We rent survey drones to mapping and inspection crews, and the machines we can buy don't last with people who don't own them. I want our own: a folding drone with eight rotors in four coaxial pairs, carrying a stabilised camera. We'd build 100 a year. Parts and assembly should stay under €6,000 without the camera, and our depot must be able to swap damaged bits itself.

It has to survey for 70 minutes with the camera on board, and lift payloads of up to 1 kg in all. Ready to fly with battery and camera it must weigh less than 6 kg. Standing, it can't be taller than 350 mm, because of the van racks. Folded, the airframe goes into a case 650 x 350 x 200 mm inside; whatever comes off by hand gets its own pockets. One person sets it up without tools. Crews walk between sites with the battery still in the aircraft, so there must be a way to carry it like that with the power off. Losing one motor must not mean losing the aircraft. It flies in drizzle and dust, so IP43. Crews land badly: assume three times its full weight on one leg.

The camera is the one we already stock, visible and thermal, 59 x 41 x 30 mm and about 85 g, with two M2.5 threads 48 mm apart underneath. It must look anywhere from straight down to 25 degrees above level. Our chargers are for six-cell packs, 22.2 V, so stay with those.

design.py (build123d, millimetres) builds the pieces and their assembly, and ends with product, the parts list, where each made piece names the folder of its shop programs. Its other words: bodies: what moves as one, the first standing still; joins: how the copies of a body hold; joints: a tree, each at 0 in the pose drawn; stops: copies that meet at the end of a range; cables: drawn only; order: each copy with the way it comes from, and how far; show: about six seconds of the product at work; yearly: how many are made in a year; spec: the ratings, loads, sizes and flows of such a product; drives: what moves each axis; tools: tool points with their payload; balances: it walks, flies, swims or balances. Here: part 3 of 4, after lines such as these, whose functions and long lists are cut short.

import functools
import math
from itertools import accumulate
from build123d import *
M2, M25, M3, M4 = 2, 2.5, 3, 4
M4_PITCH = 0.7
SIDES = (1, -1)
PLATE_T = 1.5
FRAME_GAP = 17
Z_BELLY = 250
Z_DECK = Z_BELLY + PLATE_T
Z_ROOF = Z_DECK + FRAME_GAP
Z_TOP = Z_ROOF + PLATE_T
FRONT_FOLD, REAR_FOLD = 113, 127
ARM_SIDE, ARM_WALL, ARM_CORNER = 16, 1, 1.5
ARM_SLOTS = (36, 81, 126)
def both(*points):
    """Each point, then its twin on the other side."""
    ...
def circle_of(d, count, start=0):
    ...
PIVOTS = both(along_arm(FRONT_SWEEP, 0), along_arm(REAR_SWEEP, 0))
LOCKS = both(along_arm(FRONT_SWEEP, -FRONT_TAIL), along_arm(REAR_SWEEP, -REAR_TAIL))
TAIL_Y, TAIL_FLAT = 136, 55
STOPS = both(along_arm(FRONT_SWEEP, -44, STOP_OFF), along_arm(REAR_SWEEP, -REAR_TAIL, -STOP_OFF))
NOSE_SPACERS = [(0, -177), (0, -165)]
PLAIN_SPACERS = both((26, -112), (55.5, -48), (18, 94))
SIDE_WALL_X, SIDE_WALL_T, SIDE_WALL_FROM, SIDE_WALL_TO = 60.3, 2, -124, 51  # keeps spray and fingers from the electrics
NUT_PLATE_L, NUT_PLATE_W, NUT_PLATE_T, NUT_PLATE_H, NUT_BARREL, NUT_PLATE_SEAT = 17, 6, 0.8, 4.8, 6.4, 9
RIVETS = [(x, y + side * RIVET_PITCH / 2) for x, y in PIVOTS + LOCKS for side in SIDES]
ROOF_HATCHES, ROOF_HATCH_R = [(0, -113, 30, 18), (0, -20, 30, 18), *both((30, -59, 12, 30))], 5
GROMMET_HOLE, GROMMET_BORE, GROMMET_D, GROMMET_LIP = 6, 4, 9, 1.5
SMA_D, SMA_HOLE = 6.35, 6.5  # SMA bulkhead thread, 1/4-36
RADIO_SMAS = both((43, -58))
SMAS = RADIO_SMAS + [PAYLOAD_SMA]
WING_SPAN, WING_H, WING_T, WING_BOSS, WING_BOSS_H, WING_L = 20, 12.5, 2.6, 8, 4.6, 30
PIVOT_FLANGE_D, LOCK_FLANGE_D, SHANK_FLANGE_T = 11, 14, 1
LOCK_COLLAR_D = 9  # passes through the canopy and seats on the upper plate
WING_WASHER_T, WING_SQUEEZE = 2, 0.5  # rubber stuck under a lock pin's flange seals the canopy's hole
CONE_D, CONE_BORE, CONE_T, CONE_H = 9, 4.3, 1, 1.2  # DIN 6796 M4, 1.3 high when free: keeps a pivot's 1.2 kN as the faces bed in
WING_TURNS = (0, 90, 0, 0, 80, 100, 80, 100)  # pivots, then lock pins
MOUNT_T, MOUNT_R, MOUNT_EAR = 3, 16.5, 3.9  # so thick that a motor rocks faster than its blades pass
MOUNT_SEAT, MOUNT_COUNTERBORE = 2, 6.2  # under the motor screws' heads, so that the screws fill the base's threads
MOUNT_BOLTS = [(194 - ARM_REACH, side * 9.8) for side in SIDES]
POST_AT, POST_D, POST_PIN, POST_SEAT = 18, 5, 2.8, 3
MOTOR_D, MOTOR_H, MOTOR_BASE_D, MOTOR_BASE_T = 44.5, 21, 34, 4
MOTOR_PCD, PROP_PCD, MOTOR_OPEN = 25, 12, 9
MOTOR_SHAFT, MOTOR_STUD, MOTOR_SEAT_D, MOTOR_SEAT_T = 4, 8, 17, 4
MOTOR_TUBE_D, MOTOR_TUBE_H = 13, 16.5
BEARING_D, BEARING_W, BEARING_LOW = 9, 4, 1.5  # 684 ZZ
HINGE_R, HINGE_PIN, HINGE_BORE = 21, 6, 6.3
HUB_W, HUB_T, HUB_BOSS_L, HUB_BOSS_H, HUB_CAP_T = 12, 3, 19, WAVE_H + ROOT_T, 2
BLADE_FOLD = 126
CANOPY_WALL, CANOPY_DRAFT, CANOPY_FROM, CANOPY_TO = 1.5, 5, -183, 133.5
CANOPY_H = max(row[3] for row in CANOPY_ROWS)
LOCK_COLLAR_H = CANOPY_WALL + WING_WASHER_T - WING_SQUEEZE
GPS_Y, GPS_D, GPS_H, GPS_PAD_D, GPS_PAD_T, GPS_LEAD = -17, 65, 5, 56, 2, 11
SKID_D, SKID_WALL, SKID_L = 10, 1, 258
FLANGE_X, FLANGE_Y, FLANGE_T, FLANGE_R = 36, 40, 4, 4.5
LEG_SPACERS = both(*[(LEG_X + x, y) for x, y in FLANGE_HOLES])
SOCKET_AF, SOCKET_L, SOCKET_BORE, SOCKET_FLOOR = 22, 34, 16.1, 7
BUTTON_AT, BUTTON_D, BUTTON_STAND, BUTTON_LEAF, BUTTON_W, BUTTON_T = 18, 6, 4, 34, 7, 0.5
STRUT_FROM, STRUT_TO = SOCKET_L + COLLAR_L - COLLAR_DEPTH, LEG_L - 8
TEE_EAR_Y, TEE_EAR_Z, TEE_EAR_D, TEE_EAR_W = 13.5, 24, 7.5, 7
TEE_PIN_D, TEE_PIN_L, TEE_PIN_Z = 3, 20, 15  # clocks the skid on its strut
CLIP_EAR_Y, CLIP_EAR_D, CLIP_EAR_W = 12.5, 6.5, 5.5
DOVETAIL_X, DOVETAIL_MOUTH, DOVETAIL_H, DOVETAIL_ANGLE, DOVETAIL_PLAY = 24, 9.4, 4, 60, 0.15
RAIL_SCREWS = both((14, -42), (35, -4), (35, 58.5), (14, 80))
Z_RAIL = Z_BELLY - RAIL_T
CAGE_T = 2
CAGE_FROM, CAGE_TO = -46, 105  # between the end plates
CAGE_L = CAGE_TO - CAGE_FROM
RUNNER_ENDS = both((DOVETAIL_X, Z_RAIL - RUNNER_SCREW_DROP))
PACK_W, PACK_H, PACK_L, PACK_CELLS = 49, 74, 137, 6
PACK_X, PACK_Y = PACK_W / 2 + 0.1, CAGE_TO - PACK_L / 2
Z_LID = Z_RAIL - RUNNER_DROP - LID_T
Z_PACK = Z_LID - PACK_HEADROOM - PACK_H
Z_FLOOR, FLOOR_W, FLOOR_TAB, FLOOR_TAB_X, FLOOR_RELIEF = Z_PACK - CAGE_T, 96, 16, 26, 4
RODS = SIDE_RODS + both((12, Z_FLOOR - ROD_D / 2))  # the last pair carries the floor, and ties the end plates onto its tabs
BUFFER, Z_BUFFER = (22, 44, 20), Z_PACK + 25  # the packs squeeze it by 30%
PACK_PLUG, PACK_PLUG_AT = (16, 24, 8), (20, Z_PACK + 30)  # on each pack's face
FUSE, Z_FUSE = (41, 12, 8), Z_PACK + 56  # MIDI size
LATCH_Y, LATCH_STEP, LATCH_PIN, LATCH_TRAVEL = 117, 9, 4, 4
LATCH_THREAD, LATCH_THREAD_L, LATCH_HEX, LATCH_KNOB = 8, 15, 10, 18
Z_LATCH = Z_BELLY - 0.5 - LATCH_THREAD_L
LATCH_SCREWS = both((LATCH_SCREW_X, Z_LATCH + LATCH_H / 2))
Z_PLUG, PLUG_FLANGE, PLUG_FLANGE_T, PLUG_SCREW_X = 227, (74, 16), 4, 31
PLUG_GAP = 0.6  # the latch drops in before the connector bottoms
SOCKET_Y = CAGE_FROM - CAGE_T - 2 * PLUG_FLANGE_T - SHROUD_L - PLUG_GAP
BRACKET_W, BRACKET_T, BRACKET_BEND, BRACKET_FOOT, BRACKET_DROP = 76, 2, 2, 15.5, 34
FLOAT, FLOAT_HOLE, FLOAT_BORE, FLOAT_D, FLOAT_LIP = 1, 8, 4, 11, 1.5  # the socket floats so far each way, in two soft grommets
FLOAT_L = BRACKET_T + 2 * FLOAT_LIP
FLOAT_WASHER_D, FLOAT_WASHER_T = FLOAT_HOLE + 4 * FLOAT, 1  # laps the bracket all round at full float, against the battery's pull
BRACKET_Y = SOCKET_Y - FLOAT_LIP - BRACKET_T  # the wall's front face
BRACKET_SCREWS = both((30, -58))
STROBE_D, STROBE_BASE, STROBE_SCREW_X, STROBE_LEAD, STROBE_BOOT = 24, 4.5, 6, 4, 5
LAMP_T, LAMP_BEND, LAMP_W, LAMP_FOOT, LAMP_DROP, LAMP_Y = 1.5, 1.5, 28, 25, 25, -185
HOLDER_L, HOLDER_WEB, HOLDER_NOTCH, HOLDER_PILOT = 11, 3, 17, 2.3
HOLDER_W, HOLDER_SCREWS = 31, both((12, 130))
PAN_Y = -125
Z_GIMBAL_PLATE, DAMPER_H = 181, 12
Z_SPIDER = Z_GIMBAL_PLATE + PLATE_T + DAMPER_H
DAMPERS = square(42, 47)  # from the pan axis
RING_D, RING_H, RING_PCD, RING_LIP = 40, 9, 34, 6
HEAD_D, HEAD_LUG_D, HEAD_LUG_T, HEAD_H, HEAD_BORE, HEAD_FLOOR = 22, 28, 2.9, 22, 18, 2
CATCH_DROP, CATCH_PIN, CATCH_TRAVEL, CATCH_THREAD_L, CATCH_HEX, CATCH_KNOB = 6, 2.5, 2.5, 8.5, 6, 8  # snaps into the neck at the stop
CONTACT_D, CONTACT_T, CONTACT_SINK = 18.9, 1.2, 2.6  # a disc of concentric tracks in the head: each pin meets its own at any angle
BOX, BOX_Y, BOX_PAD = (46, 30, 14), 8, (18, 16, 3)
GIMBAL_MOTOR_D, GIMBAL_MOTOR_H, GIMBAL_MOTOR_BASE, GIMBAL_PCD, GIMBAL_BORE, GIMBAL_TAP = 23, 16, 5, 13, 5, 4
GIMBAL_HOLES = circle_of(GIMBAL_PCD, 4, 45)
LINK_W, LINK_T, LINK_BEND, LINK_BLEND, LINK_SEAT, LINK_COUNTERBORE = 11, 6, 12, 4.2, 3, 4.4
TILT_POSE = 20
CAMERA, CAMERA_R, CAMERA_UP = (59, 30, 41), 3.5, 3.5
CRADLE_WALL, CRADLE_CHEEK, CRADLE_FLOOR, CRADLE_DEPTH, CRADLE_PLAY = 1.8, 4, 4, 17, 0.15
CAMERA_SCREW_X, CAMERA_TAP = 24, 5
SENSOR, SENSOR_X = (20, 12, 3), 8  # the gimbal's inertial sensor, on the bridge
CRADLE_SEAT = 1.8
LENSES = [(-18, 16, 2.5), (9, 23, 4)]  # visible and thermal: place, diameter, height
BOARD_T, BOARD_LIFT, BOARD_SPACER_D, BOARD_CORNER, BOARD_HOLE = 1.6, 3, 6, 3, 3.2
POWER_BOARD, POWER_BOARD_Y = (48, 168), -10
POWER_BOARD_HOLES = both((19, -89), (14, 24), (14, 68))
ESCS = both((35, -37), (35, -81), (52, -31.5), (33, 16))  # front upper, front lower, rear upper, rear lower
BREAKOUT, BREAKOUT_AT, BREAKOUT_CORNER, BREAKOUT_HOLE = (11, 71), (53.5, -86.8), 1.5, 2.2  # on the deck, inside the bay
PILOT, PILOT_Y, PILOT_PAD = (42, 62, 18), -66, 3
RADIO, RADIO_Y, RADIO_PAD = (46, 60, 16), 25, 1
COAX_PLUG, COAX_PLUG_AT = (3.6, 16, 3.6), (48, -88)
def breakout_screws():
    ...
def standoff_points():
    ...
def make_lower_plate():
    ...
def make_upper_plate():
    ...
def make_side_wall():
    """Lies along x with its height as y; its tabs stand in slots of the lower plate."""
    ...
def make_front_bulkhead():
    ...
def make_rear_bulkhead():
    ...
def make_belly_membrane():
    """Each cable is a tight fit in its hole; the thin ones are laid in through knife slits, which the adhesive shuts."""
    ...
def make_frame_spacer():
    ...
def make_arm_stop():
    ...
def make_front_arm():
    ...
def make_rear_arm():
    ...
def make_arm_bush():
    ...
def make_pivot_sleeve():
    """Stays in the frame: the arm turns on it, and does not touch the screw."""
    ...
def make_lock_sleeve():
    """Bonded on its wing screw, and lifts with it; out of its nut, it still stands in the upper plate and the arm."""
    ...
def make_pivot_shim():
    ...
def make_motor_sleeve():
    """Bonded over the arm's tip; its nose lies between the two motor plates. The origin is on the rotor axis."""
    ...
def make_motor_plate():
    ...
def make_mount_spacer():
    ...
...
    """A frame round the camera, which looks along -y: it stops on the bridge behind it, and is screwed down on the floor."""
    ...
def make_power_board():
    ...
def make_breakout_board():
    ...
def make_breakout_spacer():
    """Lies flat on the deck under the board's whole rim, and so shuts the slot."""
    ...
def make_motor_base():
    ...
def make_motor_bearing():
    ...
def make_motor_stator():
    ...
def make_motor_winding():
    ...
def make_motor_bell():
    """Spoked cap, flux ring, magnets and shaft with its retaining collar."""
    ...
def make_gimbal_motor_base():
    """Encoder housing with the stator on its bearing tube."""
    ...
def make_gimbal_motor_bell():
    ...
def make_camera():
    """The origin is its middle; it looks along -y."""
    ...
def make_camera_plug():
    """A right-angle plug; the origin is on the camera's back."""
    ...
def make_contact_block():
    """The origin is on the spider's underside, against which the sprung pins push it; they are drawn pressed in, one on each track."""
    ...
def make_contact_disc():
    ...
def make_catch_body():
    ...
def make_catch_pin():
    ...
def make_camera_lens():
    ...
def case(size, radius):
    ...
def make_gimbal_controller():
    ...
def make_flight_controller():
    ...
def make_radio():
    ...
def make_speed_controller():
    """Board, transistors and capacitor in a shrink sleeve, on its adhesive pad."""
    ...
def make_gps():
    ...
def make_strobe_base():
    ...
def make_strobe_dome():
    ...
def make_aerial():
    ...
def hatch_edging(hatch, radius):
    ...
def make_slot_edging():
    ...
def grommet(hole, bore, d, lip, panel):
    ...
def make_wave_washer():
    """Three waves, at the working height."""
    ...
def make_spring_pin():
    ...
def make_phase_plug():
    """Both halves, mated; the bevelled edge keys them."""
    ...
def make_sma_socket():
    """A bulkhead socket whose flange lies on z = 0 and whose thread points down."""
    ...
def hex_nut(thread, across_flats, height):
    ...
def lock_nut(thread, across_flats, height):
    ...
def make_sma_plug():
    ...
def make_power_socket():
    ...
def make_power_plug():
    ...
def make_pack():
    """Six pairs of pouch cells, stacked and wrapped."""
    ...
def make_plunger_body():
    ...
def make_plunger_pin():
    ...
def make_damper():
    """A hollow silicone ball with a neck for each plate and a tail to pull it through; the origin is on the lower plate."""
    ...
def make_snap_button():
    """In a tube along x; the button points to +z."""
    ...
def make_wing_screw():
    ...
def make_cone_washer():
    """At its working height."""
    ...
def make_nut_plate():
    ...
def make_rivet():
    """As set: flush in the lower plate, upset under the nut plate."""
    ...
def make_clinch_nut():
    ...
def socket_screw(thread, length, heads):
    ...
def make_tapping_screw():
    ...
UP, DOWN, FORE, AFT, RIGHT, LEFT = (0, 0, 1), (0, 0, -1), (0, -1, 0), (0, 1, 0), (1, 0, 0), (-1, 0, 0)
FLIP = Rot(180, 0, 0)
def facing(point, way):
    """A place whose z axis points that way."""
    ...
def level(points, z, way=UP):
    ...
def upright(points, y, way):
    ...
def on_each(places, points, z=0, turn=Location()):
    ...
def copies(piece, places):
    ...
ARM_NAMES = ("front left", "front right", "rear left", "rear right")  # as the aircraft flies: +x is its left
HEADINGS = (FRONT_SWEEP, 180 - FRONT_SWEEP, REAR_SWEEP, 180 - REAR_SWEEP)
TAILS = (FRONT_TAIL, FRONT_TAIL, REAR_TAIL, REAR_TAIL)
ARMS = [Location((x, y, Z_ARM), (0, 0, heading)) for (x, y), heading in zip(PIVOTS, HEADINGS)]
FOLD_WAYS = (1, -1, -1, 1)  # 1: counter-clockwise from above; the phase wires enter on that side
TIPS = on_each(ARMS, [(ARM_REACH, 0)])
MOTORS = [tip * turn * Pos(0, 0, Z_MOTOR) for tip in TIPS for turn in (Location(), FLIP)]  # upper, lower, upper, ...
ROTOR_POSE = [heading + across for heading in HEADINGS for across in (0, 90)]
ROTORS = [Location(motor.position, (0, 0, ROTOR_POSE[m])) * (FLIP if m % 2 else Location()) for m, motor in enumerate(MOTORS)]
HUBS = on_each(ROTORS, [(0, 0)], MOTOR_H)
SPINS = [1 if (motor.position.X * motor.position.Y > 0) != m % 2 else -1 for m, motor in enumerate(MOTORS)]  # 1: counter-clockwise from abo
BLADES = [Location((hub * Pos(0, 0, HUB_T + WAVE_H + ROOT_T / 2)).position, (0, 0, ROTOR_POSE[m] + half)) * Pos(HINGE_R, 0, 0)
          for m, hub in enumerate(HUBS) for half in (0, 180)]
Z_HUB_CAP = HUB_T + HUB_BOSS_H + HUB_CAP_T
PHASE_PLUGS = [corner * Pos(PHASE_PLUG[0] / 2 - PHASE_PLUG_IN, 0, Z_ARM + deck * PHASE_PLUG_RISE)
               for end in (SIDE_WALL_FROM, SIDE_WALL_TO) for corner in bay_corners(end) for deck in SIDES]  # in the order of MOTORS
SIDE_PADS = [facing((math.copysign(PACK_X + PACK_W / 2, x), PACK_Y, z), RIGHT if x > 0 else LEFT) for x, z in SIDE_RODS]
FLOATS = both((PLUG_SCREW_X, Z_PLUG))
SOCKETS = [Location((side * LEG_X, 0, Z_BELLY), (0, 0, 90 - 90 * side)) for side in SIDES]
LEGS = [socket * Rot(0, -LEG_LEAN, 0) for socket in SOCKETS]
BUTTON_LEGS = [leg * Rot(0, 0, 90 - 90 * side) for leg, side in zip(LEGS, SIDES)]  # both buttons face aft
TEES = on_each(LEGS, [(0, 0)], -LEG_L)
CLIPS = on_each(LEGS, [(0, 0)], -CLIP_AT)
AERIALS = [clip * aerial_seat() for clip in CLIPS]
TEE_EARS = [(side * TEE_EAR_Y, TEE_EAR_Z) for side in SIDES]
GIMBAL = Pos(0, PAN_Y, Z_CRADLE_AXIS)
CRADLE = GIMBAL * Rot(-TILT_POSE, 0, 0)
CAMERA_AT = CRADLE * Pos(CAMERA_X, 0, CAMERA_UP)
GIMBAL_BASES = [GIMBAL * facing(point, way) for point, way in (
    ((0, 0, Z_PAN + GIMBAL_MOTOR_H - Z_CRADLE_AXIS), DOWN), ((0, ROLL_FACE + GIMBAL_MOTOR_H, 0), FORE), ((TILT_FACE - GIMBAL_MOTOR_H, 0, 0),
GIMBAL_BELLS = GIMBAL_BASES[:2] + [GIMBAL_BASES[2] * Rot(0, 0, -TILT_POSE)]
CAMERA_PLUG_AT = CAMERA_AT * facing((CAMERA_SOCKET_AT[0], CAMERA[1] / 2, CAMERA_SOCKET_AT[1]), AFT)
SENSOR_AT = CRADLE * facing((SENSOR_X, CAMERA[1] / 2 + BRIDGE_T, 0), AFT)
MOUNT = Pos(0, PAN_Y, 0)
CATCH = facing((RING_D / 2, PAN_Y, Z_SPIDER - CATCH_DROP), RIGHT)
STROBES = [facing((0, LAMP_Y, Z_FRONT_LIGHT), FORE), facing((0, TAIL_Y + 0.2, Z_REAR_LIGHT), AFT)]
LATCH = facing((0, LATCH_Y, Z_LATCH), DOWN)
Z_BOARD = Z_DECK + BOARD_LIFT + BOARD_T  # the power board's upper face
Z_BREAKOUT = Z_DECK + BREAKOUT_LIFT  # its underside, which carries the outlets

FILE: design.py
Z_BOX = Z_SPIDER + PLATE_T + BOX_PAD[2]
WING_SEATS = [(x, y, Z_TOP + SHANK_FLANGE_T + height) for points, height in ((PIVOTS, CONE_H), (LOCKS, LOCK_COLLAR_H)) for x, y in points]
SMA_L, SMA_PLUG_L = 11, 8

if __name__ == "__main__":
    wings = [Location(seat, (0, 0, turn)) for seat, turn in zip(WING_SEATS, WING_TURNS)]
    assembly = Compound(children=[
        Pos(0, 0, Z_BELLY) * make_lower_plate(),  # Lower plate-1
        Pos(0, 0, Z_ROOF) * make_upper_plate(),  # Upper plate-1
        *copies(make_frame_spacer(), level(NOSE_SPACERS + PLAIN_SPACERS + LEG_SPACERS, Z_DECK)),  # Frame spacer
        *copies(make_arm_stop(), level(STOPS, Z_DECK)),  # Arm stop
        *copies(make_side_wall(), [facing((side * SIDE_WALL_X - SIDE_WALL_T / 2, 0, Z_DECK), RIGHT) for side in SIDES]),  # Side wall
        Pos(0, 0, Z_DECK) * make_front_bulkhead(),  # Front bulkhead-1
        Pos(0, 0, Z_DECK) * make_rear_bulkhead(),  # Rear bulkhead-1
        *copies(socket_screw(M3, 8, "button"), level(NOSE_SPACERS, Z_BELLY - LAMP_T, DOWN) + level(PLAIN_SPACERS + STOPS, Z_BELLY, DOWN)),  # Belly screw
        *copies(socket_screw(M3, 8, "button"), level(NOSE_SPACERS[1:] + PLAIN_SPACERS + LEG_SPACERS + STOPS[:2], Z_TOP)),  # Roof screw
        *copies(make_nut_plate(), level(PIVOTS + LOCKS, Z_BELLY)),  # Nut plate
        *copies(make_rivet(), level(RIVETS, Z_DECK)),  # Rivet
        *copies(make_wing_screw(), wings[:4]),  # Pivot screw
        *copies(make_wing_screw(), wings[4:]),  # Lock pin
        *copies(make_pivot_sleeve(), level(PIVOTS, Z_TOP)),  # Pivot sleeve
        *copies(make_cone_washer(), level(PIVOTS, Z_TOP + SHANK_FLANGE_T)),  # Pivot washer
        *copies(make_lock_sleeve(), level(LOCKS, Z_TOP)),  # Lock sleeve
        *copies(tube(LOCK_FLANGE_D, LOCK_COLLAR_D + 0.2, WING_WASHER_T), level(LOCKS, Z_TOP + LOCK_COLLAR_H - WING_WASHER_T)),  # Wing washer
        Pos(0, 0, Z_DECK) * make_belly_membrane(),  # Belly membrane-1
        *copies(hatch_edging(ROOF_HATCHES[0], ROOF_HATCH_R), level([hatch[:2] for hatch in ROOF_HATCHES[:2]], Z_ROOF)),  # Roof edging

        *copies(hatch_edging(ROOF_HATCHES[2], ROOF_HATCH_R), level([hatch[:2] for hatch in ROOF_HATCHES[2:]], Z_ROOF)),  # Side edging
        *copies(grommet(GROMMET_HOLE, GROMMET_BORE, GROMMET_D, GROMMET_LIP, PLATE_T), level(SMAS, Z_ROOF)),  # Coax grommet
        Pos(0, 0, Z_TOP) * make_canopy(),  # Canopy-1
        *copies(socket_screw(M3, 8, "button"), level(STOPS[2:], Z_TOP + CANOPY_WALL)),  # Canopy screw
        Pos(*NOSE_SPACERS[0], Z_TOP + BOARD_LIFT + CANOPY_WALL) * socket_screw(M3, 12, "button"),  # Nose screw-1
        Pos(0, GPS_Y, Z_TOP + CANOPY_H) * make_gps_pad(),  # Antenna pad-1
        Pos(0, GPS_Y, Z_TOP + CANOPY_H + GPS_PAD_T) * make_gps(),  # Satellite antenna-1

        *copies(make_front_arm(), ARMS[:2]),  # Front arm
        *copies(make_rear_arm(), ARMS[2:]),  # Rear arm
        *copies(make_arm_bush(), [arm * Pos(x, 0, 0) for arm, tail in zip(ARMS, TAILS) for x in (0, -tail)]),  # Arm bush
        *copies(make_pivot_shim(), [arm * turn * Pos(0, 0, ARM_SIDE / 2) for arm in ARMS for turn in (Location(), FLIP)]),  # Pivot shim
        *copies(make_slot_edging(), [arm * facing((ARM_SLOTS[0], hand * (ARM_SIDE / 2 - ARM_WALL), 0), (0, hand, 0)) for arm, hand in zip(ARMS, FOLD_WAYS)]),  # Slot edging
        *copies(make_phase_plug(), PHASE_PLUGS),  # Phase plug
        *copies(make_motor_sleeve(), TIPS),  # Motor sleeve
        *copies(make_motor_plate(), on_each(MOTORS, [(0, 0)], -MOUNT_T)),  # Motor plate
        *copies(make_motor_post(), on_each(TIPS, [(POST_AT, 0)])),  # Motor post
        *copies(make_mount_spacer(), on_each(TIPS, MOUNT_BOLTS, -FRAME_GAP / 2)),  # Mount spacer
        *copies(socket_screw(M3, 8, "button"), on_each(MOTORS, MOUNT_BOLTS)),  # Mount bolt
        *copies(make_motor_base(), MOTORS),  # Motor base
        *copies(make_motor_stator(), MOTORS),  # Motor stator
        *copies(make_motor_winding(), MOTORS),  # Motor winding
        *copies(make_motor_bearing(), [motor * Pos(0, 0, z) for motor in MOTORS for z in (BEARING_LOW, MOTOR_TUBE_H - BEARING_W)]),  # Motor bearing
        *copies(make_motor_bell(), ROTORS),  # Motor bell
        *copies(socket_screw(M3, 6, "cap"), on_each(MOTORS, circle_of(MOTOR_PCD, 4, 45), -MOUNT_SEAT, FLIP)),  # Motor screw
        *copies(make_hub(), HUBS),  # Hub
        *copies(make_wave_washer(), on_each(HUBS, circle_of(2 * HINGE_R, 2), HUB_T)),  # Blade washer
        *copies(make_hub_cap(), on_each(HUBS, [(0, 0)], Z_HUB_CAP - HUB_CAP_T)),  # Hub cap
        *copies(make_blade_ccw(), [blade for b, blade in enumerate(BLADES) if SPINS[b // 2] > 0]),  # Blade CCW
        *copies(make_blade_cw(), [blade for b, blade in enumerate(BLADES) if SPINS[b // 2] < 0]),  # Blade CW
        *copies(socket_screw(M3, 8, "button"), on_each(HUBS, circle_of(2 * HINGE_R, 2), Z_HUB_CAP)),  # Blade screw
        *copies(socket_screw(M3, 14, "cap"), on_each(HUBS, circle_of(PROP_PCD, 2), Z_HUB_CAP)),  # Hub screw

        SOCKETS[0] * make_leg_socket(),  # Leg socket-1
        SOCKETS[1] * make_mirrored_leg_socket(),  # Mirrored leg socket-1
        *copies(socket_screw(M3, 12, "button"), level(LEG_SPACERS, Z_BELLY - FLANGE_T, DOWN)),  # Socket screw
        *copies(make_strut_ferrule(), on_each(BUTTON_LEGS, [(0, 0)], -SOCKET_L)),  # Strut ferrule
        *copies(make_snap_button(), [leg * Plane((0, 0, -BUTTON_AT), UP, AFT).location for leg in BUTTON_LEGS]),  # Snap button
        *copies(make_strut(), on_each(LEGS, [(0, 0)], -STRUT_TO)),  # Strut
        *copies(make_tee(), TEES),  # Tee
        *copies(make_spring_pin(), [tee * facing((0, 0, TEE_PIN_Z), RIGHT) for tee in TEES]),  # Tee pin
        *copies(socket_screw(M25, 10, "cap"), [tee * facing((TEE_EAR_W / 2, y, z), RIGHT) for tee in TEES for y, z in TEE_EARS]),  # Tee screw
        *copies(lock_nut(M25, 5, 2.75), [tee * facing((-TEE_EAR_W / 2, y, z), LEFT) for tee in TEES for y, z in TEE_EARS]),  # Tee nut
        *copies(make_skid(), [tee * facing((0, -SKID_L / 2, 0), AFT) for tee in TEES]),  # Skid
        *copies(make_skid_cap(), [tee * facing((0, way[1] * SKID_L / 2, 0), way) for tee in TEES for way in (FORE, AFT)]),  # Skid cap
        *copies(make_aerial_clip(), CLIPS),  # Aerial clip
        *copies(socket_screw(M2, 8, "cap"), [clip * facing((CLIP_EAR_W / 2, CLIP_EAR_Y, 0), RIGHT) for clip in CLIPS]),  # Clip screw
        *copies(lock_nut(M2, 4, 2.2), [clip * facing((-CLIP_EAR_W / 2, CLIP_EAR_Y, 0), LEFT) for clip in CLIPS]),  # Clip nut
        *copies(make_aerial(), AERIALS),  # Aerial

        Pos(0, 0, Z_RAIL) * make_battery_rail(),  # Battery rail-1
        *copies(socket_screw(M3, 6, "button"), level(RAIL_SCREWS + BRACKET_SCREWS, Z_DECK)),  # Deck screw
        Pos(0, BRACKET_Y, Z_BELLY) * make_plug_bracket(),  # Socket bracket-1
        *copies(make_clinch_nut(), level(BRACKET_SCREWS, Z_BELLY - BRACKET_T, DOWN)),  # Clinch nut
        facing((0, SOCKET_Y, Z_PLUG), AFT) * make_power_socket(),  # Power socket-1
        facing((0, CAGE_FROM - CAGE_T, Z_PLUG), FORE) * make_power_plug(),  # Power plug-1
        *copies(socket_screw(M25, 6, "button"), upright(FLOATS, CAGE_FROM, AFT)),  # Connector screw
        *copies(grommet(FLOAT_HOLE, FLOAT_BORE, FLOAT_D, FLOAT_LIP, BRACKET_T), upright(FLOATS, BRACKET_Y, AFT)),  # Float grommet
        *copies(tube(FLOAT_BORE, M25 + 0.2, FLOAT_L), upright(FLOATS, SOCKET_Y, FORE)),  # Float sleeve
        *copies(tube(FLOAT_WASHER_D, M25 + 0.2, FLOAT_WASHER_T), upright(FLOATS, SOCKET_Y - FLOAT_L, FORE)),  # Float washer
        *copies(socket_screw(M25, 10, "button"), upright(FLOATS, SOCKET_Y - FLOAT_L - FLOAT_WASHER_T, FORE)),  # Float screw
        facing((0, CAGE_FROM, Z_PLUG), FORE) * make_cage_front(),  # Cage front-1
        facing((0, CAGE_TO + CAGE_T, Z_PLUG), FORE) * make_cage_rear(),  # Cage rear-1
        Pos(0, CAGE_FROM + CAGE_L / 2, Z_FLOOR) * make_cage_floor(),  # Cage floor-1
        *copies(make_runner(), level(both((DOVETAIL_X, CAGE_FROM + CAGE_L / 2)), Z_RAIL)),  # Runner
        *copies(make_cage_rod(), upright(RODS, CAGE_FROM, AFT)),  # Cage rod
        *copies(socket_screw(M3, 8, "button"), upright(RUNNER_ENDS, CAGE_FROM - CAGE_T, FORE) + upright(RUNNER_ENDS, CAGE_TO + CAGE_T, AFT)),  # Runner screw
        *copies(socket_screw(M25, 8, "button"), upright(RODS, CAGE_FROM - CAGE_T, FORE) + upright(RODS, CAGE_TO + CAGE_T, AFT)),  # Rod screw
        *copies(make_pack(), level(both((PACK_X, PACK_Y)), Z_PACK)),  # Battery pack
        *copies(make_pack_pad(), level(both((PACK_X, PACK_Y)), Z_PACK + PACK_H)),  # Pack pad
        *copies(make_side_pad(), SIDE_PADS),  # Side pad
        Pos(0, CAGE_FROM + CAGE_L / 2, Z_LID) * make_cage_lid(),  # Cage lid-1
        facing((0, CAGE_FROM, Z_BUFFER), AFT) * make_pack_buffer(),  # Pack buffer-1
        *copies(case(FUSE, 3), upright(both((PACK_X, Z_FUSE)), CAGE_TO - PACK_L, FORE)),  # Pack fuse
        *copies(case(PACK_PLUG, 3), upright(both(PACK_PLUG_AT), CAGE_TO - PACK_L, FORE)),  # Pack plug
        Pos(0, LATCH_Y, Z_LATCH) * make_latch_block(),  # Latch block-1
        *copies(socket_screw(M3, 8, "button"), upright(LATCH_SCREWS, CAGE_TO, FORE)),  # Latch screw
        LATCH * make_plunger_body(),  # Latch body-1
        LATCH * make_plunger_pin(),  # Latch pin-1

        Pos(0, POWER_BOARD_Y, Z_BOARD - BOARD_T) * make_power_board(),  # Power board-1
        *copies(tube(BOARD_SPACER_D, BOARD_HOLE, BOARD_LIFT), level(POWER_BOARD_HOLES, Z_DECK) + level(NOSE_SPACERS[:1], Z_TOP)),  # Board spacer
        *copies(socket_screw(M3, 12, "button"), level(POWER_BOARD_HOLES, Z_BOARD)),  # Board screw
        *copies(lock_nut(M3, 5.5, 4), level(POWER_BOARD_HOLES[:2], Z_BELLY, DOWN)),  # Board nut
        Pos(*BREAKOUT_AT, Z_BREAKOUT) * make_breakout_board(),  # Breakout board-1
        Pos(*BREAKOUT_AT, Z_DECK) * make_breakout_spacer(),  # Breakout spacer-1
        *copies(socket_screw(M2, 8, "cap"), level(breakout_screws(), Z_BELLY, DOWN)),  # Breakout screw
        *copies(lock_nut(M2, 4, 2.2), level(breakout_screws(), Z_BREAKOUT + BOARD_T)),  # Breakout nut
        *copies(make_speed_controller(), level(ESCS, Z_DECK)),  # Speed controller
        Pos(0, PILOT_Y, Z_TOP) * make_pilot_pad(),  # Pilot pad-1
        Pos(0, PILOT_Y, Z_TOP + PILOT_PAD) * make_flight_controller(),  # Flight controller-1
        Pos(0, RADIO_Y, Z_TOP) * make_radio_pad(),  # Radio pad-1
        Pos(0, RADIO_Y, Z_TOP + RADIO_PAD) * make_radio(),  # Radio-1
        Pos(*COAX_PLUG_AT, Z_TOP) * case(COAX_PLUG, 1.2),  # Coax plug-1
        *copies(make_sma_socket(), level(SMAS, Z_DECK)),  # SMA socket
        *copies(hex_nut(SMA_D, 8, 1.6), level(SMAS, Z_BELLY, DOWN)),  # SMA nut
        *copies(make_sma_plug(), level(RADIO_SMAS, Z_DECK - SMA_L)),  # SMA plug
        Pos(0, LAMP_Y, Z_BELLY) * make_lamp_bracket(),  # Lamp bracket-1
        Pos(0, TAIL_Y + 0.2, Z_DECK) * make_lamp_holder(),  # Lamp holder-1
        *copies(make_tapping_screw(), level(HOLDER_SCREWS, Z_BELLY, DOWN)),  # Holder screw
        STROBES[0] * make_strobe_base(),  # Front strobe-1
        STROBES[0] * make_strobe_dome(),  # Front dome-1
        STROBES[1] * make_strobe_base(),  # Rear strobe-1
        STROBES[1] * make_strobe_dome(),  # Rear dome-1
        *copies(socket_screw(M2, 5, "cap"), on_each(STROBES[:1], both((STROBE_SCREW_X, 0)), -LAMP_T, FLIP)),  # Front strobe screw
        *copies(socket_screw(M2, 6, "cap"), on_each(STROBES[1:], both((STROBE_SCREW_X, 0)), -HOLDER_WEB, FLIP)),  # Rear strobe screw

        *copies(make_gimbal_standoff(), level(standoff_points(), Z_GIMBAL_PLATE + PLATE_T)),  # Gimbal standoff
        *copies(socket_screw(M2, 8, "cap"), level(standoff_points(), Z_DECK) + level(standoff_points(), Z_GIMBAL_PLATE, DOWN)),  # Standoff screw
        Pos(0, PAN_Y, Z_GIMBAL_PLATE) * make_gimbal_plate(),  # Gimbal plate-1
        *copies(make_damper(), on_each([MOUNT], DAMPERS, Z_GIMBAL_PLATE + PLATE_T)),  # Damper
        Pos(0, PAN_Y, Z_SPIDER) * make_spider(),  # Spider-1
        Pos(0, PAN_Y, Z_SPIDER) * make_gimbal_ring(),  # Gimbal ring-1
        *copies(socket_screw(M25, 8, "button"), on_each([MOUNT], circle_of(RING_PCD, 4, 45), Z_SPIDER + PLATE_T)),  # Ring screw
        CATCH * make_catch_body(),  # Catch body-1
        CATCH * make_catch_pin(),  # Catch pin-1
        Pos(0, PAN_Y, Z_SPIDER) * make_contact_block(),  # Contact block-1
        Pos(0, PAN_Y, Z_SPIDER - CONTACT_SINK) * make_contact_disc(),  # Contact disc-1
        Pos(0, PAN_Y + BOX_Y + 7, Z_SPIDER + PLATE_T) * make_box_pad(),  # Controller pad-1
        Pos(0, PAN_Y + BOX_Y, Z_BOX) * make_gimbal_controller(),  # Gimbal controller-1
        Pos(0, PAN_Y, Z_SPIDER - HEAD_H) * make_gimbal_head(),  # Gimbal head-1
        *copies(make_gimbal_motor_base(), GIMBAL_BASES),  # Gimbal motor base
        *copies(make_gimbal_motor_bell(), GIMBAL_BELLS),  # Gimbal motor bell
        GIMBAL * make_pan_arm(),  # Pan arm-1
        GIMBAL * make_roll_arm(),  # Roll arm-1
        CRADLE * make_cradle(),  # Cradle-1
        *copies(socket_screw(M2, 5, "cap"), on_each(GIMBAL_BASES[:1], GIMBAL_HOLES, -HEAD_FLOOR, FLIP)),  # Head screw
        *copies(socket_screw(M2, 6, "cap"), on_each([GIMBAL * face.location for face in pan_faces() + roll_faces()], GIMBAL_HOLES, LINK_SEAT)),  # Link screw
        *copies(socket_screw(M2, 5, "cap"), on_each(GIMBAL_BELLS[2:], GIMBAL_HOLES, GIMBAL_MOTOR_H + CRADLE_SEAT)),  # Cradle screw
        CAMERA_AT * make_camera(),  # Camera-1
        CAMERA_AT * facing((LENSES[0][0], 2.4 - LENSES[0][2] - CAMERA[1] / 2, 0), FORE) * make_camera_lens(),  # Visible lens-1
        CAMERA_AT * facing((LENSES[1][0], 2.4 - LENSES[1][2] - CAMERA[1] / 2, 0), FORE) * make_camera_lens(),  # Thermal lens-1
        SENSOR_AT * case(SENSOR, 1.5),  # Gimbal sensor-1
        CAMERA_PLUG_AT * make_camera_plug(),  # Camera plug-1
        *copies(socket_screw(M25, 8, "cap"), on_each([CAMERA_AT], both((CAMERA_SCREW_X, 0)), -CAMERA[2] / 2 - CRADLE_FLOOR, FLIP)),  # Camera screw
    ])


# The product

def named(piece, *numbers):
    return [f"{piece}-{n}" for n in numbers]


def first(piece, count):
    return named(piece, *range(1, count + 1))


def share(piece, index, each=1):
    """The copies of a piece that belong to the arm, motor or leg of that index."""
    return named(piece, *range(index * each + 1, (index + 1) * each + 1))


def point(place, x=0, y=0, z=0):
    return [round(v, 3) for v in (place * Pos(x, y, z)).position]


def way(place, x=0, y=0, z=0):
    return [round(v, 5) for v in (place * Pos(x, y, z)).position - place.position]


def put(names, side=UP, travel=30, **more):
    return {"put": [names] if isinstance(names, str) else names, "from": list(side), "travel": travel, **more}


def made(folder, material, finish, **more):
    return {"folder": folder, "material": material, "finish": finish, **more}


def bought(name, material, finish, grams, **more):
    return {"bought": name, "material": material, "finish": finish, "grams": grams, **more}


def standard(name, finish="blackened steel"):
    return {"bought": name, "finish": finish}


def threads(d, pitch, points, start, end, male=False):
    return [{"male": male, "d": d, "pitch": pitch, "from": [x, y, start], "to": [x, y, end]} for x, y in points]


LAMINATE, ALLOY, BLACK, CARBON, NYLON_BLACK = "phenolic laminate", "aluminium 6061-T6", "black anodised", "#26272a plastic", "#1e1e20 plastic"
HARD_ALLOY = "aluminium 7075-T6"
MOTOR = "brushless outrunner motor 4006, 300 KV, 18 slots, 24 poles, 6S, 18 A peak, shaft 4"
GIMBAL_MOTOR = "brushless gimbal motor 1806, 12 V 0.6 A, hollow shaft, with magnetic encoder, bus driver and end stops"
DUAL_CAMERA = "dual camera, visible and thermal, 5 V 2.2 W, 59 x 41 x 30"
PLUNGER = "index plunger M8x1, pin 4, travel 4, no rest position"
SLIP_RING = "pancake slip ring in two halves, 6 ways of 3 A: gold track disc with its loom, sprung pin block with lead and keyed plug"
SMALL_PLUNGER = "miniature index plunger M4, pin 2.5, travel 2.5, no rest position"
WING_SCREW = bought("wing screw M4 x 30, stainless", "stainless steel 304", "stainless steel", 5.1, threads=threads(M4, M4_PITCH, [(0, 0)], -WING_L, 0, True))
STROBE_THREADS = threads(M2, 0.4, both((STROBE_SCREW_X, 0)), 0, STROBE_BASE - 0.4)
CONNECTOR_THREADS = threads(M25, 0.45, both((PLUG_SCREW_X, 0)), 0, PLUG_FLANGE_T)
SMA_PITCH = 25.4 / 36

PIECES = {
    "Lower plate": made("lower_plate", HARD_ALLOY, BLACK),
    "Upper plate": made("upper_plate", HARD_ALLOY, BLACK),
    "Frame spacer": made("frame_spacer", ALLOY, BLACK),
    "Arm stop": made("arm_stop", ALLOY, BLACK),
    "Side wall": made("side_wall", LAMINATE, CARBON),
    "Front bulkhead": made("front_bulkhead", "PA12", NYLON_BLACK),
    "Rear bulkhead": made("rear_bulkhead", "PA12", NYLON_BLACK),
    "Belly membrane": made("belly_membrane", "rubber EPDM", "black rubber"),
    "Pivot sleeve": made("pivot_sleeve", "stainless steel 303", "stainless steel"),
    "Lock sleeve": made("lock_sleeve", "stainless steel 303", "stainless steel"),
    "Canopy": made("canopy", "ASA", "#8fd032 plastic"),
    "Antenna pad": made("antenna_pad", "foam", "black foam"),
    "Front arm": made("front_arm", HARD_ALLOY, BLACK),
    "Rear arm": made("rear_arm", HARD_ALLOY, BLACK),
    "Arm bush": made("arm_bush", ALLOY, "aluminium"),
    "Motor sleeve": made("motor_sleeve", "PA12", "#3a3b3e plastic"),
    "Motor plate": made("motor_plate", HARD_ALLOY, "aluminium"),
    "Mount spacer": made("mount_spacer", ALLOY, BLACK),
    "Motor post": made("motor_post", ALLOY, BLACK),
    "Hub": made("hub", ALLOY, BLACK),
    "Hub cap": made("hub_cap", ALLOY, BLACK),
    "Blade CCW": made("blade_ccw", "PA6-GF30", "#2b2d36 plastic"),
    "Blade CW": made("blade_cw", "PA6-GF30", "#2b2d36 plastic"),
    "Leg socket": made("leg_socket", ALLOY, BLACK),
    "Mirrored leg socket": made("mirrored_leg_socket", ALLOY, BLACK),
    "Strut ferrule": made("strut_ferrule", HARD_ALLOY, BLACK),
    "Strut": made("strut", HARD_ALLOY, BLACK),
    "Tee": made("tee", "PA12", NYLON_BLACK),
    "Skid": made("skid", HARD_ALLOY, BLACK),
    "Skid cap": made("skid_cap", "rubber EPDM", "black rubber"),
    "Aerial clip": made("aerial_clip", "PA12", NYLON_BLACK),
    "Battery rail": made("battery_rail", ALLOY, BLACK),
    "Socket bracket": made("socket_bracket", "aluminium 5052-H32", BLACK),
    "Cage front": made("cage_front", LAMINATE, CARBON),
    "Cage rear": made("cage_rear", LAMINATE, CARBON),
    "Cage floor": made("cage_floor", LAMINATE, CARBON),
    "Cage lid": made("cage_lid", LAMINATE, CARBON),
    "Runner": made("runner", ALLOY, BLACK),
    "Cage rod": made("cage_rod", ALLOY, BLACK),
    "Pack pad": made("pack_pad", "foam", "black foam"),
    "Side pad": made("side_pad", "foam", "black foam"),
    "Pack buffer": made("pack_buffer", "foam", "black foam"),
    "Latch block": made("latch_block", ALLOY, BLACK),
    "Power board": made("power_board", "FR4", "green"),
    "Breakout board": made("breakout_board", "FR4", "black"),
    "Breakout spacer": made("breakout_spacer", LAMINATE, CARBON),
    "Pilot pad": made("pilot_pad", "foam", "black foam"),
    "Radio pad": made("radio_pad", "silicone", "grey rubber"),
    "Lamp bracket": made("lamp_bracket", "aluminium 5052-H32", "grey anodised"),
    "Lamp holder": made("lamp_holder", "PA12", NYLON_BLACK),
    "Gimbal standoff": made("gimbal_standoff", ALLOY, BLACK),
    "Gimbal plate": made("gimbal_plate", HARD_ALLOY, BLACK),
    "Spider": made("spider", HARD_ALLOY, BLACK),
    "Gimbal ring": made("gimbal_ring", ALLOY, BLACK),
    "Gimbal head": made("gimbal_head", ALLOY, BLACK),
    "Controller pad": made("controller_pad", "foam", "black foam"),
    "Pan arm": made("pan_arm", ALLOY, BLACK),
    "Roll arm": made("roll_arm", ALLOY, BLACK),
    "Cradle": made("cradle", "PA12", NYLON_BLACK),

    "Motor base": bought(MOTOR, "aluminium 7075", BLACK, 10, threads=threads(M3, 0.5, circle_of(MOTOR_PCD, 4, 45), 0, MOTOR_BASE_T)),
    "Motor stator": bought(MOTOR, "electrical steel", "#4c6b3c paint", 19),
    "Motor winding": bought(MOTOR, "copper", "copper", 14),
    "Motor bearing": bought(MOTOR, "bearing steel", "steel", 1),
    "Motor bell": bought(MOTOR, "aluminium and steel", "#3c3d40 paint", 23, threads=threads(M3, 0.5, circle_of(PROP_PCD, 4), MOTOR_H, MOTOR_H - MOTOR_SEAT_T)),
    "Gimbal motor base": bought(GIMBAL_MOTOR, "aluminium and copper", BLACK, 13, threads=threads(M2, 0.4, GIMBAL_HOLES, 0, GIMBAL_TAP)),
    "Gimbal motor bell": bought(GIMBAL_MOTOR, "aluminium and steel", BLACK, 10,
                                threads=threads(M2, 0.4, GIMBAL_HOLES, GIMBAL_MOTOR_H, GIMBAL_MOTOR_H - GIMBAL_TAP)),
    "Camera": bought(DUAL_CAMERA, "aluminium", "#2c2c2e paint", 82,
                     threads=threads(M25, 0.45, both((CAMERA_SCREW_X, 0)), -CAMERA[2] / 2, CAMERA_TAP - CAMERA[2] / 2)),
    "Visible lens": bought(DUAL_CAMERA, "glass", "#1d7a34 plastic", 1),
    "Thermal lens": bought(DUAL_CAMERA, "germanium", "chrome", 1),
    "Gimbal controller": bought("three-axis gimbal controller with video converter, 12 V 2 A", "aluminium", "aluminium", 28),
    "Gimbal sensor": bought("six-axis inertial sensor for a gimbal, with the camera's 5 V supply, 12 V 3 W", "FR4", "#18181a plastic", 1.5),
    "Camera plug": bought("right-angle camera plug, power, video and shutter, on a short lead", "PA6", "#18181a plastic", 0.8),
    "Contact block": bought(SLIP_RING, "PA6", "#18181a plastic", 1),
    "Contact disc": bought(SLIP_RING, "FR4", "#18181a plastic", 1),
    "Flight controller": bought("flight controller with redundant inertial sensors, barometer and two supply inputs, 5 V 2.5 W", "ABS", "#303236 plastic", 66),
    "Radio": bought("2.4 GHz control and video radio, 12 V 7 W", "aluminium", "grey anodised", 70),
    "Speed controller": bought("brushless speed controller, 6S, 35 A, with set limits of current and speed, coated, on its adhesive thermal pad", "FR4", "#18181a plastic", 7),
    "Satellite antenna": bought("satellite receiver and compass, 5 V 0.3 W, 65 mm disc", "ABS", "#4a4a4c plastic", 30),
    "Aerial": bought("2.4 GHz dipole antenna with coaxial lead", "ABS", NYLON_BLACK, 9),
    "Front strobe": bought("white LED strobe, 5 V 1 W, 24 mm dome", "PC", "white plastic", 4, threads=STROBE_THREADS),
    "Front dome": bought("white LED strobe, 5 V 1 W, 24 mm dome", "PC", "white plastic", 1),
    "Rear strobe": bought("green LED strobe, 5 V 1 W, 24 mm dome", "PC", "#b03030 plastic", 4, threads=STROBE_THREADS),
    "Rear dome": bought("green LED strobe, 5 V 1 W, 24 mm dome", "PC", "clear", 1),
    "Battery pack": bought("lithium polymer pack 6S2P, 22.2 V 12 Ah, 10 C, with balance lead, protection monitor on a data bus and thermistor",
                           "lithium polymer", "#8fd032 plastic", 1060),
    "Pack fuse": bought("MIDI fuse 80 A 32 V, with soldered leads, in shrink sleeve", "PA6", "#18181a plastic", 5),
    "Pack plug": bought("keyed battery connector pair, 2 poles of 80 A and 9 small pins", "PA6", "#f0b428 plastic", 7),
    "Coax plug": bought("MMCX in-line connector pair, in shrink sleeve", "brass", "#18181a plastic", 0.8),
    "Phase plug": bought("keyed three-pole motor connector pair, 2 mm gold contacts, 25 A", "PA6", "#18181a plastic", 1.6),
    **{name: bought(f"rubber edge grommet strip for {panel:g} mm panel, cut to {length} mm", "rubber EPDM", "black rubber", round(length / 350, 2),
                    flexible=True)
       for name, panel, length in (("Roof edging", PLATE_T, 87), ("Side edging", PLATE_T, 75), ("Slot edging", ARM_WALL, 76))},
    "Coax grommet": bought("rubber grommet for a 6 mm hole, 6 x 4, 1.5 mm panel", "rubber", "black rubber", 0.23, flexible=True),
    "Power socket": bought("blind-mating power socket, 4 poles of 90 A and 16 small pins, anti-spark", "PA6", "#f0b428 plastic", 22, threads=CONNECTOR_THREADS),
    "Power plug": bought("blind-mating power plug, 4 poles of 90 A and 16 small pins, anti-spark", "PA6", "#f0b428 plastic", 22, threads=CONNECTOR_THREADS),
    "SMA socket": bought("SMA bulkhead socket, 1/4-36", "brass", "gold", 3, threads=threads(SMA_D, SMA_PITCH, [(0, 0)], -SMA_L, 0, True)),
    "SMA nut": bought("SMA panel nut, 1/4-36", "brass", "gold", 0.3, threads=threads(SMA_D, SMA_PITCH, [(0, 0)], 0, 1.6)),
    "SMA plug": bought("SMA cable plug, 1/4-36", "brass", "gold", 2.5, threads=threads(SMA_D, SMA_PITCH, [(0, 0)], 0, 6)),

    "Latch body": bought(PLUNGER, "zinc steel", "zinc steel", 6, threads=threads(LATCH_THREAD, 1, [(0, 0)], -1, -LATCH_THREAD_L, True)),
    "Latch pin": bought(PLUNGER, "steel pin with a PA6 knob", "black", 6),
    "Catch body": bought(SMALL_PLUNGER, "zinc steel", "blackened steel", 1, threads=threads(M4, M4_PITCH, [(0, 0)], 0, -CATCH_THREAD_L, True)),
    "Catch pin": bought(SMALL_PLUNGER, "steel pin with a PA6 knob", "black", 1),
    "Tee pin": bought("slotted spring pin ISO 8752 3 x 20, heavy duty, 6.32 kN", "spring steel", "blackened steel", 0.66, flexible=True),
    "Blade washer": bought("wave spring washer for bearing 624, 12.6 x 10 x 0.2, 15 N", "spring steel", "steel", 0.07, flexible=True),
    "Float grommet": bought("soft grommet for an 8 mm hole, 8 x 4, 2 mm panel, silicone 30 Shore A", "silicone", "black rubber", 0.4, flexible=True),
    "Float sleeve": bought("spacer sleeve 2.7 x 4 x 5, brass", "brass", "brass", 0.3),
    "Float washer": bought("penny washer M2.5, 2.7 x 12 x 1", "stainless steel 304", "stainless steel", 0.85),
    "Snap button": bought("tube snap button 6 mm, single, for 16 mm tube", "spring steel", "zinc steel", 3.1, flexible=True),
    "Damper": bought("gimbal damper ball 15 x 12 with pull tail, for 300 g each", "silicone", "black rubber", 2),
    "Pivot screw": WING_SCREW,
    "Lock pin": WING_SCREW,
    "Nut plate": bought("two-lug anchor nut M4, self-locking, with a reusable polyimide insert, zinc steel", "zinc steel", "zinc steel", 1.2,
                        threads=threads(M4, M4_PITCH, [(0, 0)], 0, -NUT_PLATE_H)),
    "Rivet": bought("countersunk solid rivet 2 x 4.5", "aluminium 5052-H32", "aluminium", 0.05, set=True),
    "Pivot shim": bought("self-adhesive slip washer 10 x 15 x 0.5, nylon", "PA6", "black plastic", 0.1),
    "Board spacer": bought("spacer sleeve 3.2 x 6 x 3, nylon", "PA6", "black plastic", 0.1),
    "Wing washer": bought("self-adhesive sealing washer 9 x 14 x 2, EPDM", "rubber EPDM", "black rubber", 0.2),
    "Pivot washer": bought("conical spring washer DIN 6796 M4, 4.3 x 9 x 1", "spring steel", "zinc steel", 0.39),
    "Clinch nut": standard("CLINCH M3", "zinc steel"),
    "Holder screw": standard("TAPPING 2.9x9.5"),
    "Tee nut": standard("ISO10511 M2.5", "stainless steel"),
    "Clip nut": standard("ISO10511 M2"),
    "Breakout nut": standard("ISO10511 M2", "stainless steel"),
    "Blade screw": standard("ISO7380 M3x8", "stainless steel"),
    **{name: standard(size) for size, names in {
        "ISO10511 M3": ("Board nut",),
        "ISO7380 M3x6": ("Deck screw",),
        "ISO7380 M3x8": ("Belly screw", "Roof screw", "Canopy screw", "Runner screw", "Latch screw", "Mount bolt"),
        "ISO7380 M3x12": ("Nose screw", "Board screw", "Socket screw"),
        "ISO7380 M2.5x6": ("Connector screw",),
        "ISO7380 M2.5x8": ("Rod screw", "Ring screw"),
        "ISO7380 M2.5x10": ("Float screw",),
        "ISO4762 M3x6": ("Motor screw",),
        "ISO4762 M3x14": ("Hub screw",),
        "ISO4762 M2.5x8": ("Camera screw",),
        "ISO4762 M2.5x10": ("Tee screw",),
        "ISO4762 M2x5": ("Front strobe screw", "Head screw", "Cradle screw"),
        "ISO4762 M2x6": ("Rear strobe screw", "Link screw"),
        "ISO4762 M2x8": ("Standoff screw", "Clip screw", "Breakout screw")}.items() for name in names},
}

TUBES = first("Front arm", 2) + first("Rear arm", 2)
ARM_BODIES = [f"{name} arm" for name in ARM_NAMES]
LOCK_BODIES = [f"{name} lock pin" for name in ARM_NAMES]
ROTOR_BODIES = [f"{name} {deck} rotor" for name in ARM_NAMES for deck in ("upper", "lower")]
BLADE_BODIES = [f"{rotor.removesuffix(' rotor')} blade {k}" for rotor in ROTOR_BODIES for k in (1, 2)]
BLADE_COPIES = [f"Blade {'CCW' if spin > 0 else 'CW'}-{2 * SPINS[:m].count(spin) + k}" for m, spin in enumerate(SPINS) for k in (1, 2)]
FOLDS = (FRONT_FOLD, FRONT_FOLD, REAR_FOLD, REAR_FOLD)
LOCK_TURNS = 37 * 360  # a lock pin leaves its nut after ten turns and is then lifted straight
BATTERY_TRAVEL = 190
LEG_SOCKETS = ["Leg socket-1", "Mirrored leg socket-1"]
BULKHEADS = ["Front bulkhead-1", "Rear bulkhead-1"]
ROOF_RUBBER = first("Roof edging", 2) + first("Side edging", 2) + first("Coax grommet", 3)


def motor_stator(m):
    return share("Motor base", m) + share("Motor stator", m) + share("Motor winding", m) + share("Motor bearing", m, 2)


BODIES = {
    "frame": ["Lower plate-1"],
    **{ARM_BODIES[i]: [TUBES[i], *motor_stator(2 * i), *motor_stator(2 * i + 1), *(name for piece, each in (
        ("Arm bush", 2), ("Pivot shim", 2), ("Slot edging", 1), ("Motor sleeve", 1), ("Motor plate", 2), ("Motor post", 1),
        ("Mount spacer", 2), ("Mount bolt", 4), ("Motor screw", 8))
        for name in share(piece, i, each))] for i in range(4)},
    **{LOCK_BODIES[i]: share("Lock pin", i) + share("Lock sleeve", i) + share("Wing washer", i) for i in range(4)},
    **{ROTOR_BODIES[m]: share("Motor bell", m) + share("Hub", m) + share("Hub cap", m) + share("Blade screw", m, 2) + share("Hub screw", m, 2)
       + share("Blade washer", m, 2) for m in range(8)},
    **{body: [blade] for body, blade in zip(BLADE_BODIES, BLADE_COPIES)},
    "battery": ["Cage front-1", "Cage rear-1", "Cage floor-1", "Power plug-1", "Pack buffer-1", "Latch block-1", "Latch body-1", *first("Runner", 2),
                "Cage lid-1", *first("Cage rod", 6), *first("Pack plug", 2), *first("Side pad", 4),
                *first("Runner screw", 4), *first("Rod screw", 12), *first("Battery pack", 2), *first("Pack pad", 2), *first("Pack fuse", 2),
                *first("Latch screw", 2), *first("Connector screw", 2)],
    "latch": ["Latch pin-1"],
    "gimbal catch": ["Catch pin-1"],
    "pan": ["Gimbal motor bell-1", "Pan arm-1", "Gimbal motor base-2", *share("Link screw", 0, 8)],
    "roll": ["Gimbal motor bell-2", "Roll arm-1", "Gimbal motor base-3", *share("Link screw", 1, 8)],
    "tilt": ["Gimbal motor bell-3", "Cradle-1", "Camera-1", "Visible lens-1", "Thermal lens-1", *first("Cradle screw", 4), "Gimbal sensor-1",
             "Camera plug-1", *first("Camera screw", 2)],
}


def stowed(i):
    """Joint values that lay both propellers of an arm's blades side by side, pointing away from its pivot."""
    values = {}
    for m in (2 * i, 2 * i + 1):
        values |= {BLADE_BODIES[2 * m]: 90, BLADE_BODIES[2 * m + 1]: -90, ROTOR_BODIES[m]: SPINS[m] * (HEADINGS[i] - 90 - ROTOR_POSE[m])}
    return values


def hinge(name, on, place, axis, **more):
    return {"name": name, "type": "hinge", "on": on, "moves": name, "at": point(place), "axis": list(axis), **more}


JOINTS = [
    *[{"name": LOCK_BODIES[i], "type": "screw", "on": "frame", "moves": LOCK_BODIES[i], "at": [*LOCKS[i], Z_BELLY], "axis": UP, "pitch": M4_PITCH,
       "range": [0, LOCK_TURNS], "comes_out": True, "holds_by": [f"Lock sleeve-{i + 1}", "Upper plate-1"]} for i in range(4)],
    *[hinge(ARM_BODIES[i], "frame", ARMS[i], (0, 0, FOLD_WAYS[i]), range=[0, FOLDS[i]], holds_by=[f"Arm bush-{2 * i + 1}", "Upper plate-1"],
            after={**stowed(i % 2), **stowed(i % 2 + 2), LOCK_BODIES[i % 2]: LOCK_TURNS,
                   **({LOCK_BODIES[i]: LOCK_TURNS, ARM_BODIES[i - 2]: FRONT_FOLD} if i > 1 else {})}) for i in range(4)],
    *[hinge(ROTOR_BODIES[m], ARM_BODIES[m // 2], MOTORS[m], (0, 0, SPINS[m])) for m in range(8)],
    *[hinge(BLADE_BODIES[b], ROTOR_BODIES[b // 2], BLADES[b], UP, range=[-BLADE_FOLD, BLADE_FOLD],
            holds_by=[f"Blade washer-{b + 1}", BLADE_COPIES[b]]) for b in range(16)],
    {"name": "battery", "type": "slide", "on": "frame", "moves": "battery", "at": [0, 0, Z_RAIL], "axis": AFT, "range": [-PLUG_GAP, BATTERY_TRAVEL],
     "comes_out": True,
     "after": {"latch": LATCH_TRAVEL}, "holds_by": ["Latch pin-1", "Lower plate-1"]},
    {"name": "latch", "type": "slide", "on": "battery", "moves": "latch", "at": point(LATCH), "axis": DOWN, "range": [0, LATCH_TRAVEL],
     "holds_by": ["Latch body-1", "Latch pin-1"]},
    {"name": "gimbal catch", "type": "slide", "on": "frame", "moves": "gimbal catch", "at": point(CATCH), "axis": RIGHT, "range": [0, CATCH_TRAVEL],
     "holds_by": ["Catch body-1", "Catch pin-1"]},
    hinge("pan", "frame", GIMBAL, UP, range=[-160, 160]),
    hinge("roll", "pan", GIMBAL, AFT, range=[-45, 45]),
    hinge("tilt", "roll", GIMBAL, LEFT, range=[-90 - TILT_POSE, 30 - TILT_POSE]),
]

# Screws in tapped metal are set with medium threadlocker; nuts lock themselves, the wing screws' anchor nuts too.
# A wing screw, hand-tight at 1 N m, clamps plate, bush and plate with 1.2 kN: 360 N of friction on each face, against 280 N of shear at full thrust.
# Both plates are pinned in line by the eight sleeves' holes while the roof screws are tightened.
# On pads, shims, washers, packs, speed controllers, pack plugs and fuses, "glue" is an adhesive film that peels; on bulkheads, membrane and phase plugs
# it is polyurethane sealant, which also caps the power board's solder joints; elsewhere it is epoxy.
JOINS = [
    *[[post, f"Motor plate-{2 * n + 2}", "glue"] for n, post in enumerate(first("Motor post", 4))],
    *[[plug, BULKHEADS[m // 4], "glue"] for m, plug in enumerate(first("Phase plug", 8))],
    *[[sleeve, pin, "glue"] for sleeve, pin in zip(first("Lock sleeve", 4), first("Lock pin", 4))],
    *[[washer, sleeve, "glue"] for washer, sleeve in zip(first("Wing washer", 4), first("Lock sleeve", 4))],
    *[[strip, f"Battery pack-{n % 2 + 1}", "glue"] for n, strip in enumerate(first("Side pad", 4))],
    *[["Cage lid-1", runner, "glue"] for runner in first("Runner", 2)],
    *[[spacer, f"Motor sleeve-{n // 2 + 1}", "glue"] for n, spacer in enumerate(first("Mount spacer", 8))],
    *[[shim, TUBES[n // 2], "glue"] for n, shim in enumerate(first("Pivot shim", 8))],
    *[[wall, "Lower plate-1", "glue"] for wall in first("Side wall", 2) + BULKHEADS + ["Belly membrane-1"]],
    *[[pack, "Cage floor-1", "glue"] for pack in first("Battery pack", 2)],
    *[[ring, "Socket bracket-1", "snap"] for ring in first("Float grommet", 2)],
    *[[button, socket, "snap"] for button, socket in zip(first("Snap button", 2), LEG_SOCKETS)],
    *[[strip, arm, "snap"] for strip, arm in zip(first("Slot edging", 4), TUBES)],
    *[[strip, "Upper plate-1", "snap"] for strip in ROOF_RUBBER],
    *[[rivet, f"Nut plate-{n // 2 + 1}", "stake"] for n, rivet in enumerate(first("Rivet", 16))],
    *[[bush, TUBES[n // 2], "glue"] for n, bush in enumerate(first("Arm bush", 8))],
    *[[sleeve, arm, "glue"] for sleeve, arm in zip(first("Motor sleeve", 4), TUBES)],
    *[[f"{a}-{n}", f"{b}-{n}", how] for n in (1, 2) for a, b, how in (
        ("Strut", "Strut ferrule", "glue"), ("Snap button", "Strut ferrule", "snap"),
        ("Tee", "Strut", "clamp"), ("Tee", "Strut", "glue"), ("Tee pin", "Strut", "press"), ("Skid", "Tee", "glue"), ("Pack plug", "Battery pack", "glue"),
        ("Aerial clip", "Strut", "clamp"), ("Aerial", "Aerial clip", "glue"), ("Pack pad", "Battery pack", "glue"), ("Pack fuse", "Battery pack", "glue"))],
    *[[cap, f"Skid-{n // 2 + 1}", "press"] for n, cap in enumerate(first("Skid cap", 4))],
    *[[nut, "Socket bracket-1", "press"] for nut in first("Clinch nut", 2)],
    ["Contact block-1", "Spider-1", "glue"], ["Contact disc-1", "Gimbal head-1", "glue"], ["Gimbal sensor-1", "Cradle-1", "glue"],
    ["Camera plug-1", "Camera-1", "press"], ["Coax plug-1", "Upper plate-1", "glue"],
    *[[damper, plate, "snap"] for damper in first("Damper", 4) for plate in ("Gimbal plate-1", "Spider-1")],
    *[[unit, "Lower plate-1", "glue"] for unit in first("Speed controller", 8)],
    *[[foam, other, "glue"] for foam, others in (
        ("Antenna pad-1", ("Canopy-1", "Satellite antenna-1")), ("Pilot pad-1", ("Upper plate-1", "Flight controller-1")),
        ("Radio pad-1", ("Upper plate-1", "Radio-1")),
        ("Controller pad-1", ("Spider-1", "Gimbal controller-1")), ("Pack buffer-1", ("Cage front-1",))) for other in others],
]


def group(name, *steps):
    return {"group": name, "steps": list(steps)}


def start(*names):
    return {"put": list(names)}


def arm_steps(i):
    """Each motor is screwed to its plate, its lead is drawn through the arm, and the plates are screwed across the tip.

    The arm slides in between the closed plates, takes its pivot sleeve and screw at once, and is plugged in at the bulkhead's corner.
    """
    mounts = [group(f"motor {m + 1}", start(*motor_stator(m), *share("Motor bell", m)), put(share("Motor plate", m), way(MOTORS[m], z=-1)),
                    put(share("Motor screw", m, 4), way(MOTORS[m], z=-1))) for m in (2 * i, 2 * i + 1)]
    return [*mounts, group(
        ARM_BODIES[i], start(TUBES[i]), put(share("Arm bush", i, 2)), put(share("Slot edging", i), way(ARMS[i], y=FOLD_WAYS[i])),
        put(share("Motor sleeve", i), way(ARMS[i], x=1), 45), put(share("Mount spacer", i, 2)),
        put(f"@motor {2 * i + 2}", DOWN), put(share("Mount bolt", 2 * i + 1, 2), DOWN, 40), put(share("Motor post", i)),
        put(f"@motor {2 * i + 1}"), put(share("Mount bolt", 2 * i, 2), UP, 40), put(f"Pivot shim-{2 * i + 1}"), put(f"Pivot shim-{2 * i + 2}", DOWN)),
        put("@" + ARM_BODIES[i], way(ARMS[i], x=1), TAILS[i] + 30), put(share("Pivot sleeve", i)), put(share("Pivot washer", i)),
        put(share("Pivot screw", i), UP, 40), put(share("Phase plug", i, 2), way(PHASE_PLUGS[2 * i], x=1), 25)]


def propeller_steps(m):
    out = way(MOTORS[m], z=1)
    return [group(f"propeller {m + 1}", start(*share("Hub", m)), put(share("Blade washer", m, 2), out), put(BLADE_COPIES[2 * m:2 * m + 2], out),
                  put(share("Hub cap", m), out), put(share("Blade screw", m, 2), out)),
            put(f"@propeller {m + 1}", out), put(share("Hub screw", m, 2), out)]


def leg_steps(n):
    leg = LEGS[n]
    return [group(f"aerial {n + 1}", start(*share("Aerial clip", n)), put(share("Aerial", n), UP, 60)),
            group(f"skid {n + 1}", start(*share("Tee", n)), put(share("Skid", n), FORE, 160),
                  put(f"Skid cap-{2 * n + 1}", way(leg, y=-1)), put(f"Skid cap-{2 * n + 2}", way(leg, y=1))),
            group(f"leg {n + 1}", start(*share("Strut ferrule", n)), put(share("Snap button", n), way(leg, z=1), 50), put(share("Strut", n), way(leg, z=-1)),
                  put(f"@aerial {n + 1}", way(leg, z=-1), 140), put(share("Clip screw", n), way(leg, x=1)), put(share("Clip nut", n), way(leg, x=-1)),
                  put(f"@skid {n + 1}", way(leg, z=-1), 40), put(share("Tee pin", n), way(leg, x=1)),
                  put(share("Tee screw", n, 2), way(leg, x=1)), put(share("Tee nut", n, 2), way(leg, x=-1))),
            put(f"@leg {n + 1}", way(leg, z=-1), 50)]


ORDER = [
    start("Lower plate-1"), put(first("Nut plate", 8), DOWN), put(first("Rivet", 16)), put("Belly membrane-1"),
    put("Battery rail-1", DOWN), put(first("Deck screw", 8)),
    group("power socket", start("Socket bracket-1"), put(first("Clinch nut", 2), DOWN, 6), put(first("Float grommet", 2), FORE),
          put(first("Float sleeve", 2), FORE), put("Power socket-1", AFT), put(first("Float washer", 2), FORE), put(first("Float screw", 2), FORE)),
    put("@power socket", DOWN, 50), put(named("Deck screw", 9, 10)),
    put(first("SMA socket", 3)), put(first("SMA nut", 3), DOWN),
    put("Breakout spacer-1"), put("Breakout board-1"), put(first("Breakout screw", 2), DOWN), put(first("Breakout nut", 2)),
    put(first("Board spacer", 6)), put("Power board-1"), put(first("Board screw", 6)), put(first("Board nut", 2), DOWN), put(first("Speed controller", 8)),
    group("front light", start("Lamp bracket-1"), put(["Front strobe-1", "Front dome-1"], FORE), put(first("Front strobe screw", 2), AFT)),
    group("rear light", start("Lamp holder-1"), put(["Rear strobe-1", "Rear dome-1"], AFT), put(first("Rear strobe screw", 2), FORE)),
    put("@rear light"), put(first("Holder screw", 2), DOWN),
    put(first("Frame spacer", 16) + first("Arm stop", 4)), put("@front light", DOWN), put(first("Belly screw", 12), DOWN),
    put(LEG_SOCKETS, DOWN, 45), put(first("Socket screw", 8), DOWN, 45),
    put(first("Gimbal standoff", 4), DOWN), put(first("Standoff screw", 4)),
    put(first("Side wall", 2)), put(BULKHEADS), put("Upper plate-1", UP, 50), put(first("Roof screw", 17)), put(ROOF_RUBBER),
    *[step for i in range(4) for step in arm_steps(i)],
    put(["Pilot pad-1", "Radio pad-1"]), put(["Flight controller-1", "Radio-1", "Coax plug-1"]), put("Board spacer-7"),
    group("canopy", start("Canopy-1"), put("Antenna pad-1"), put("Satellite antenna-1")),
    put("@canopy", UP, 50), put(first("Canopy screw", 2) + ["Nose screw-1"], UP, 45),
    *[step for i, body in enumerate(LOCK_BODIES) for step in (
        group(body, start(*share("Lock pin", i)), put(share("Lock sleeve", i), DOWN, 35), put(share("Wing washer", i), DOWN, 35)),
        put("@" + body, UP, 60))],
    group("gimbal mount", start("Spider-1"), put("Gimbal ring-1", DOWN), put(first("Ring screw", 4)), put("Contact block-1", DOWN), put("Controller pad-1"),
          put("Gimbal controller-1"), put(first("Damper", 4), DOWN), put("Gimbal plate-1", DOWN)),
    put("@gimbal mount", DOWN, 90), put(named("Standoff screw", 5, 6, 7, 8), DOWN),
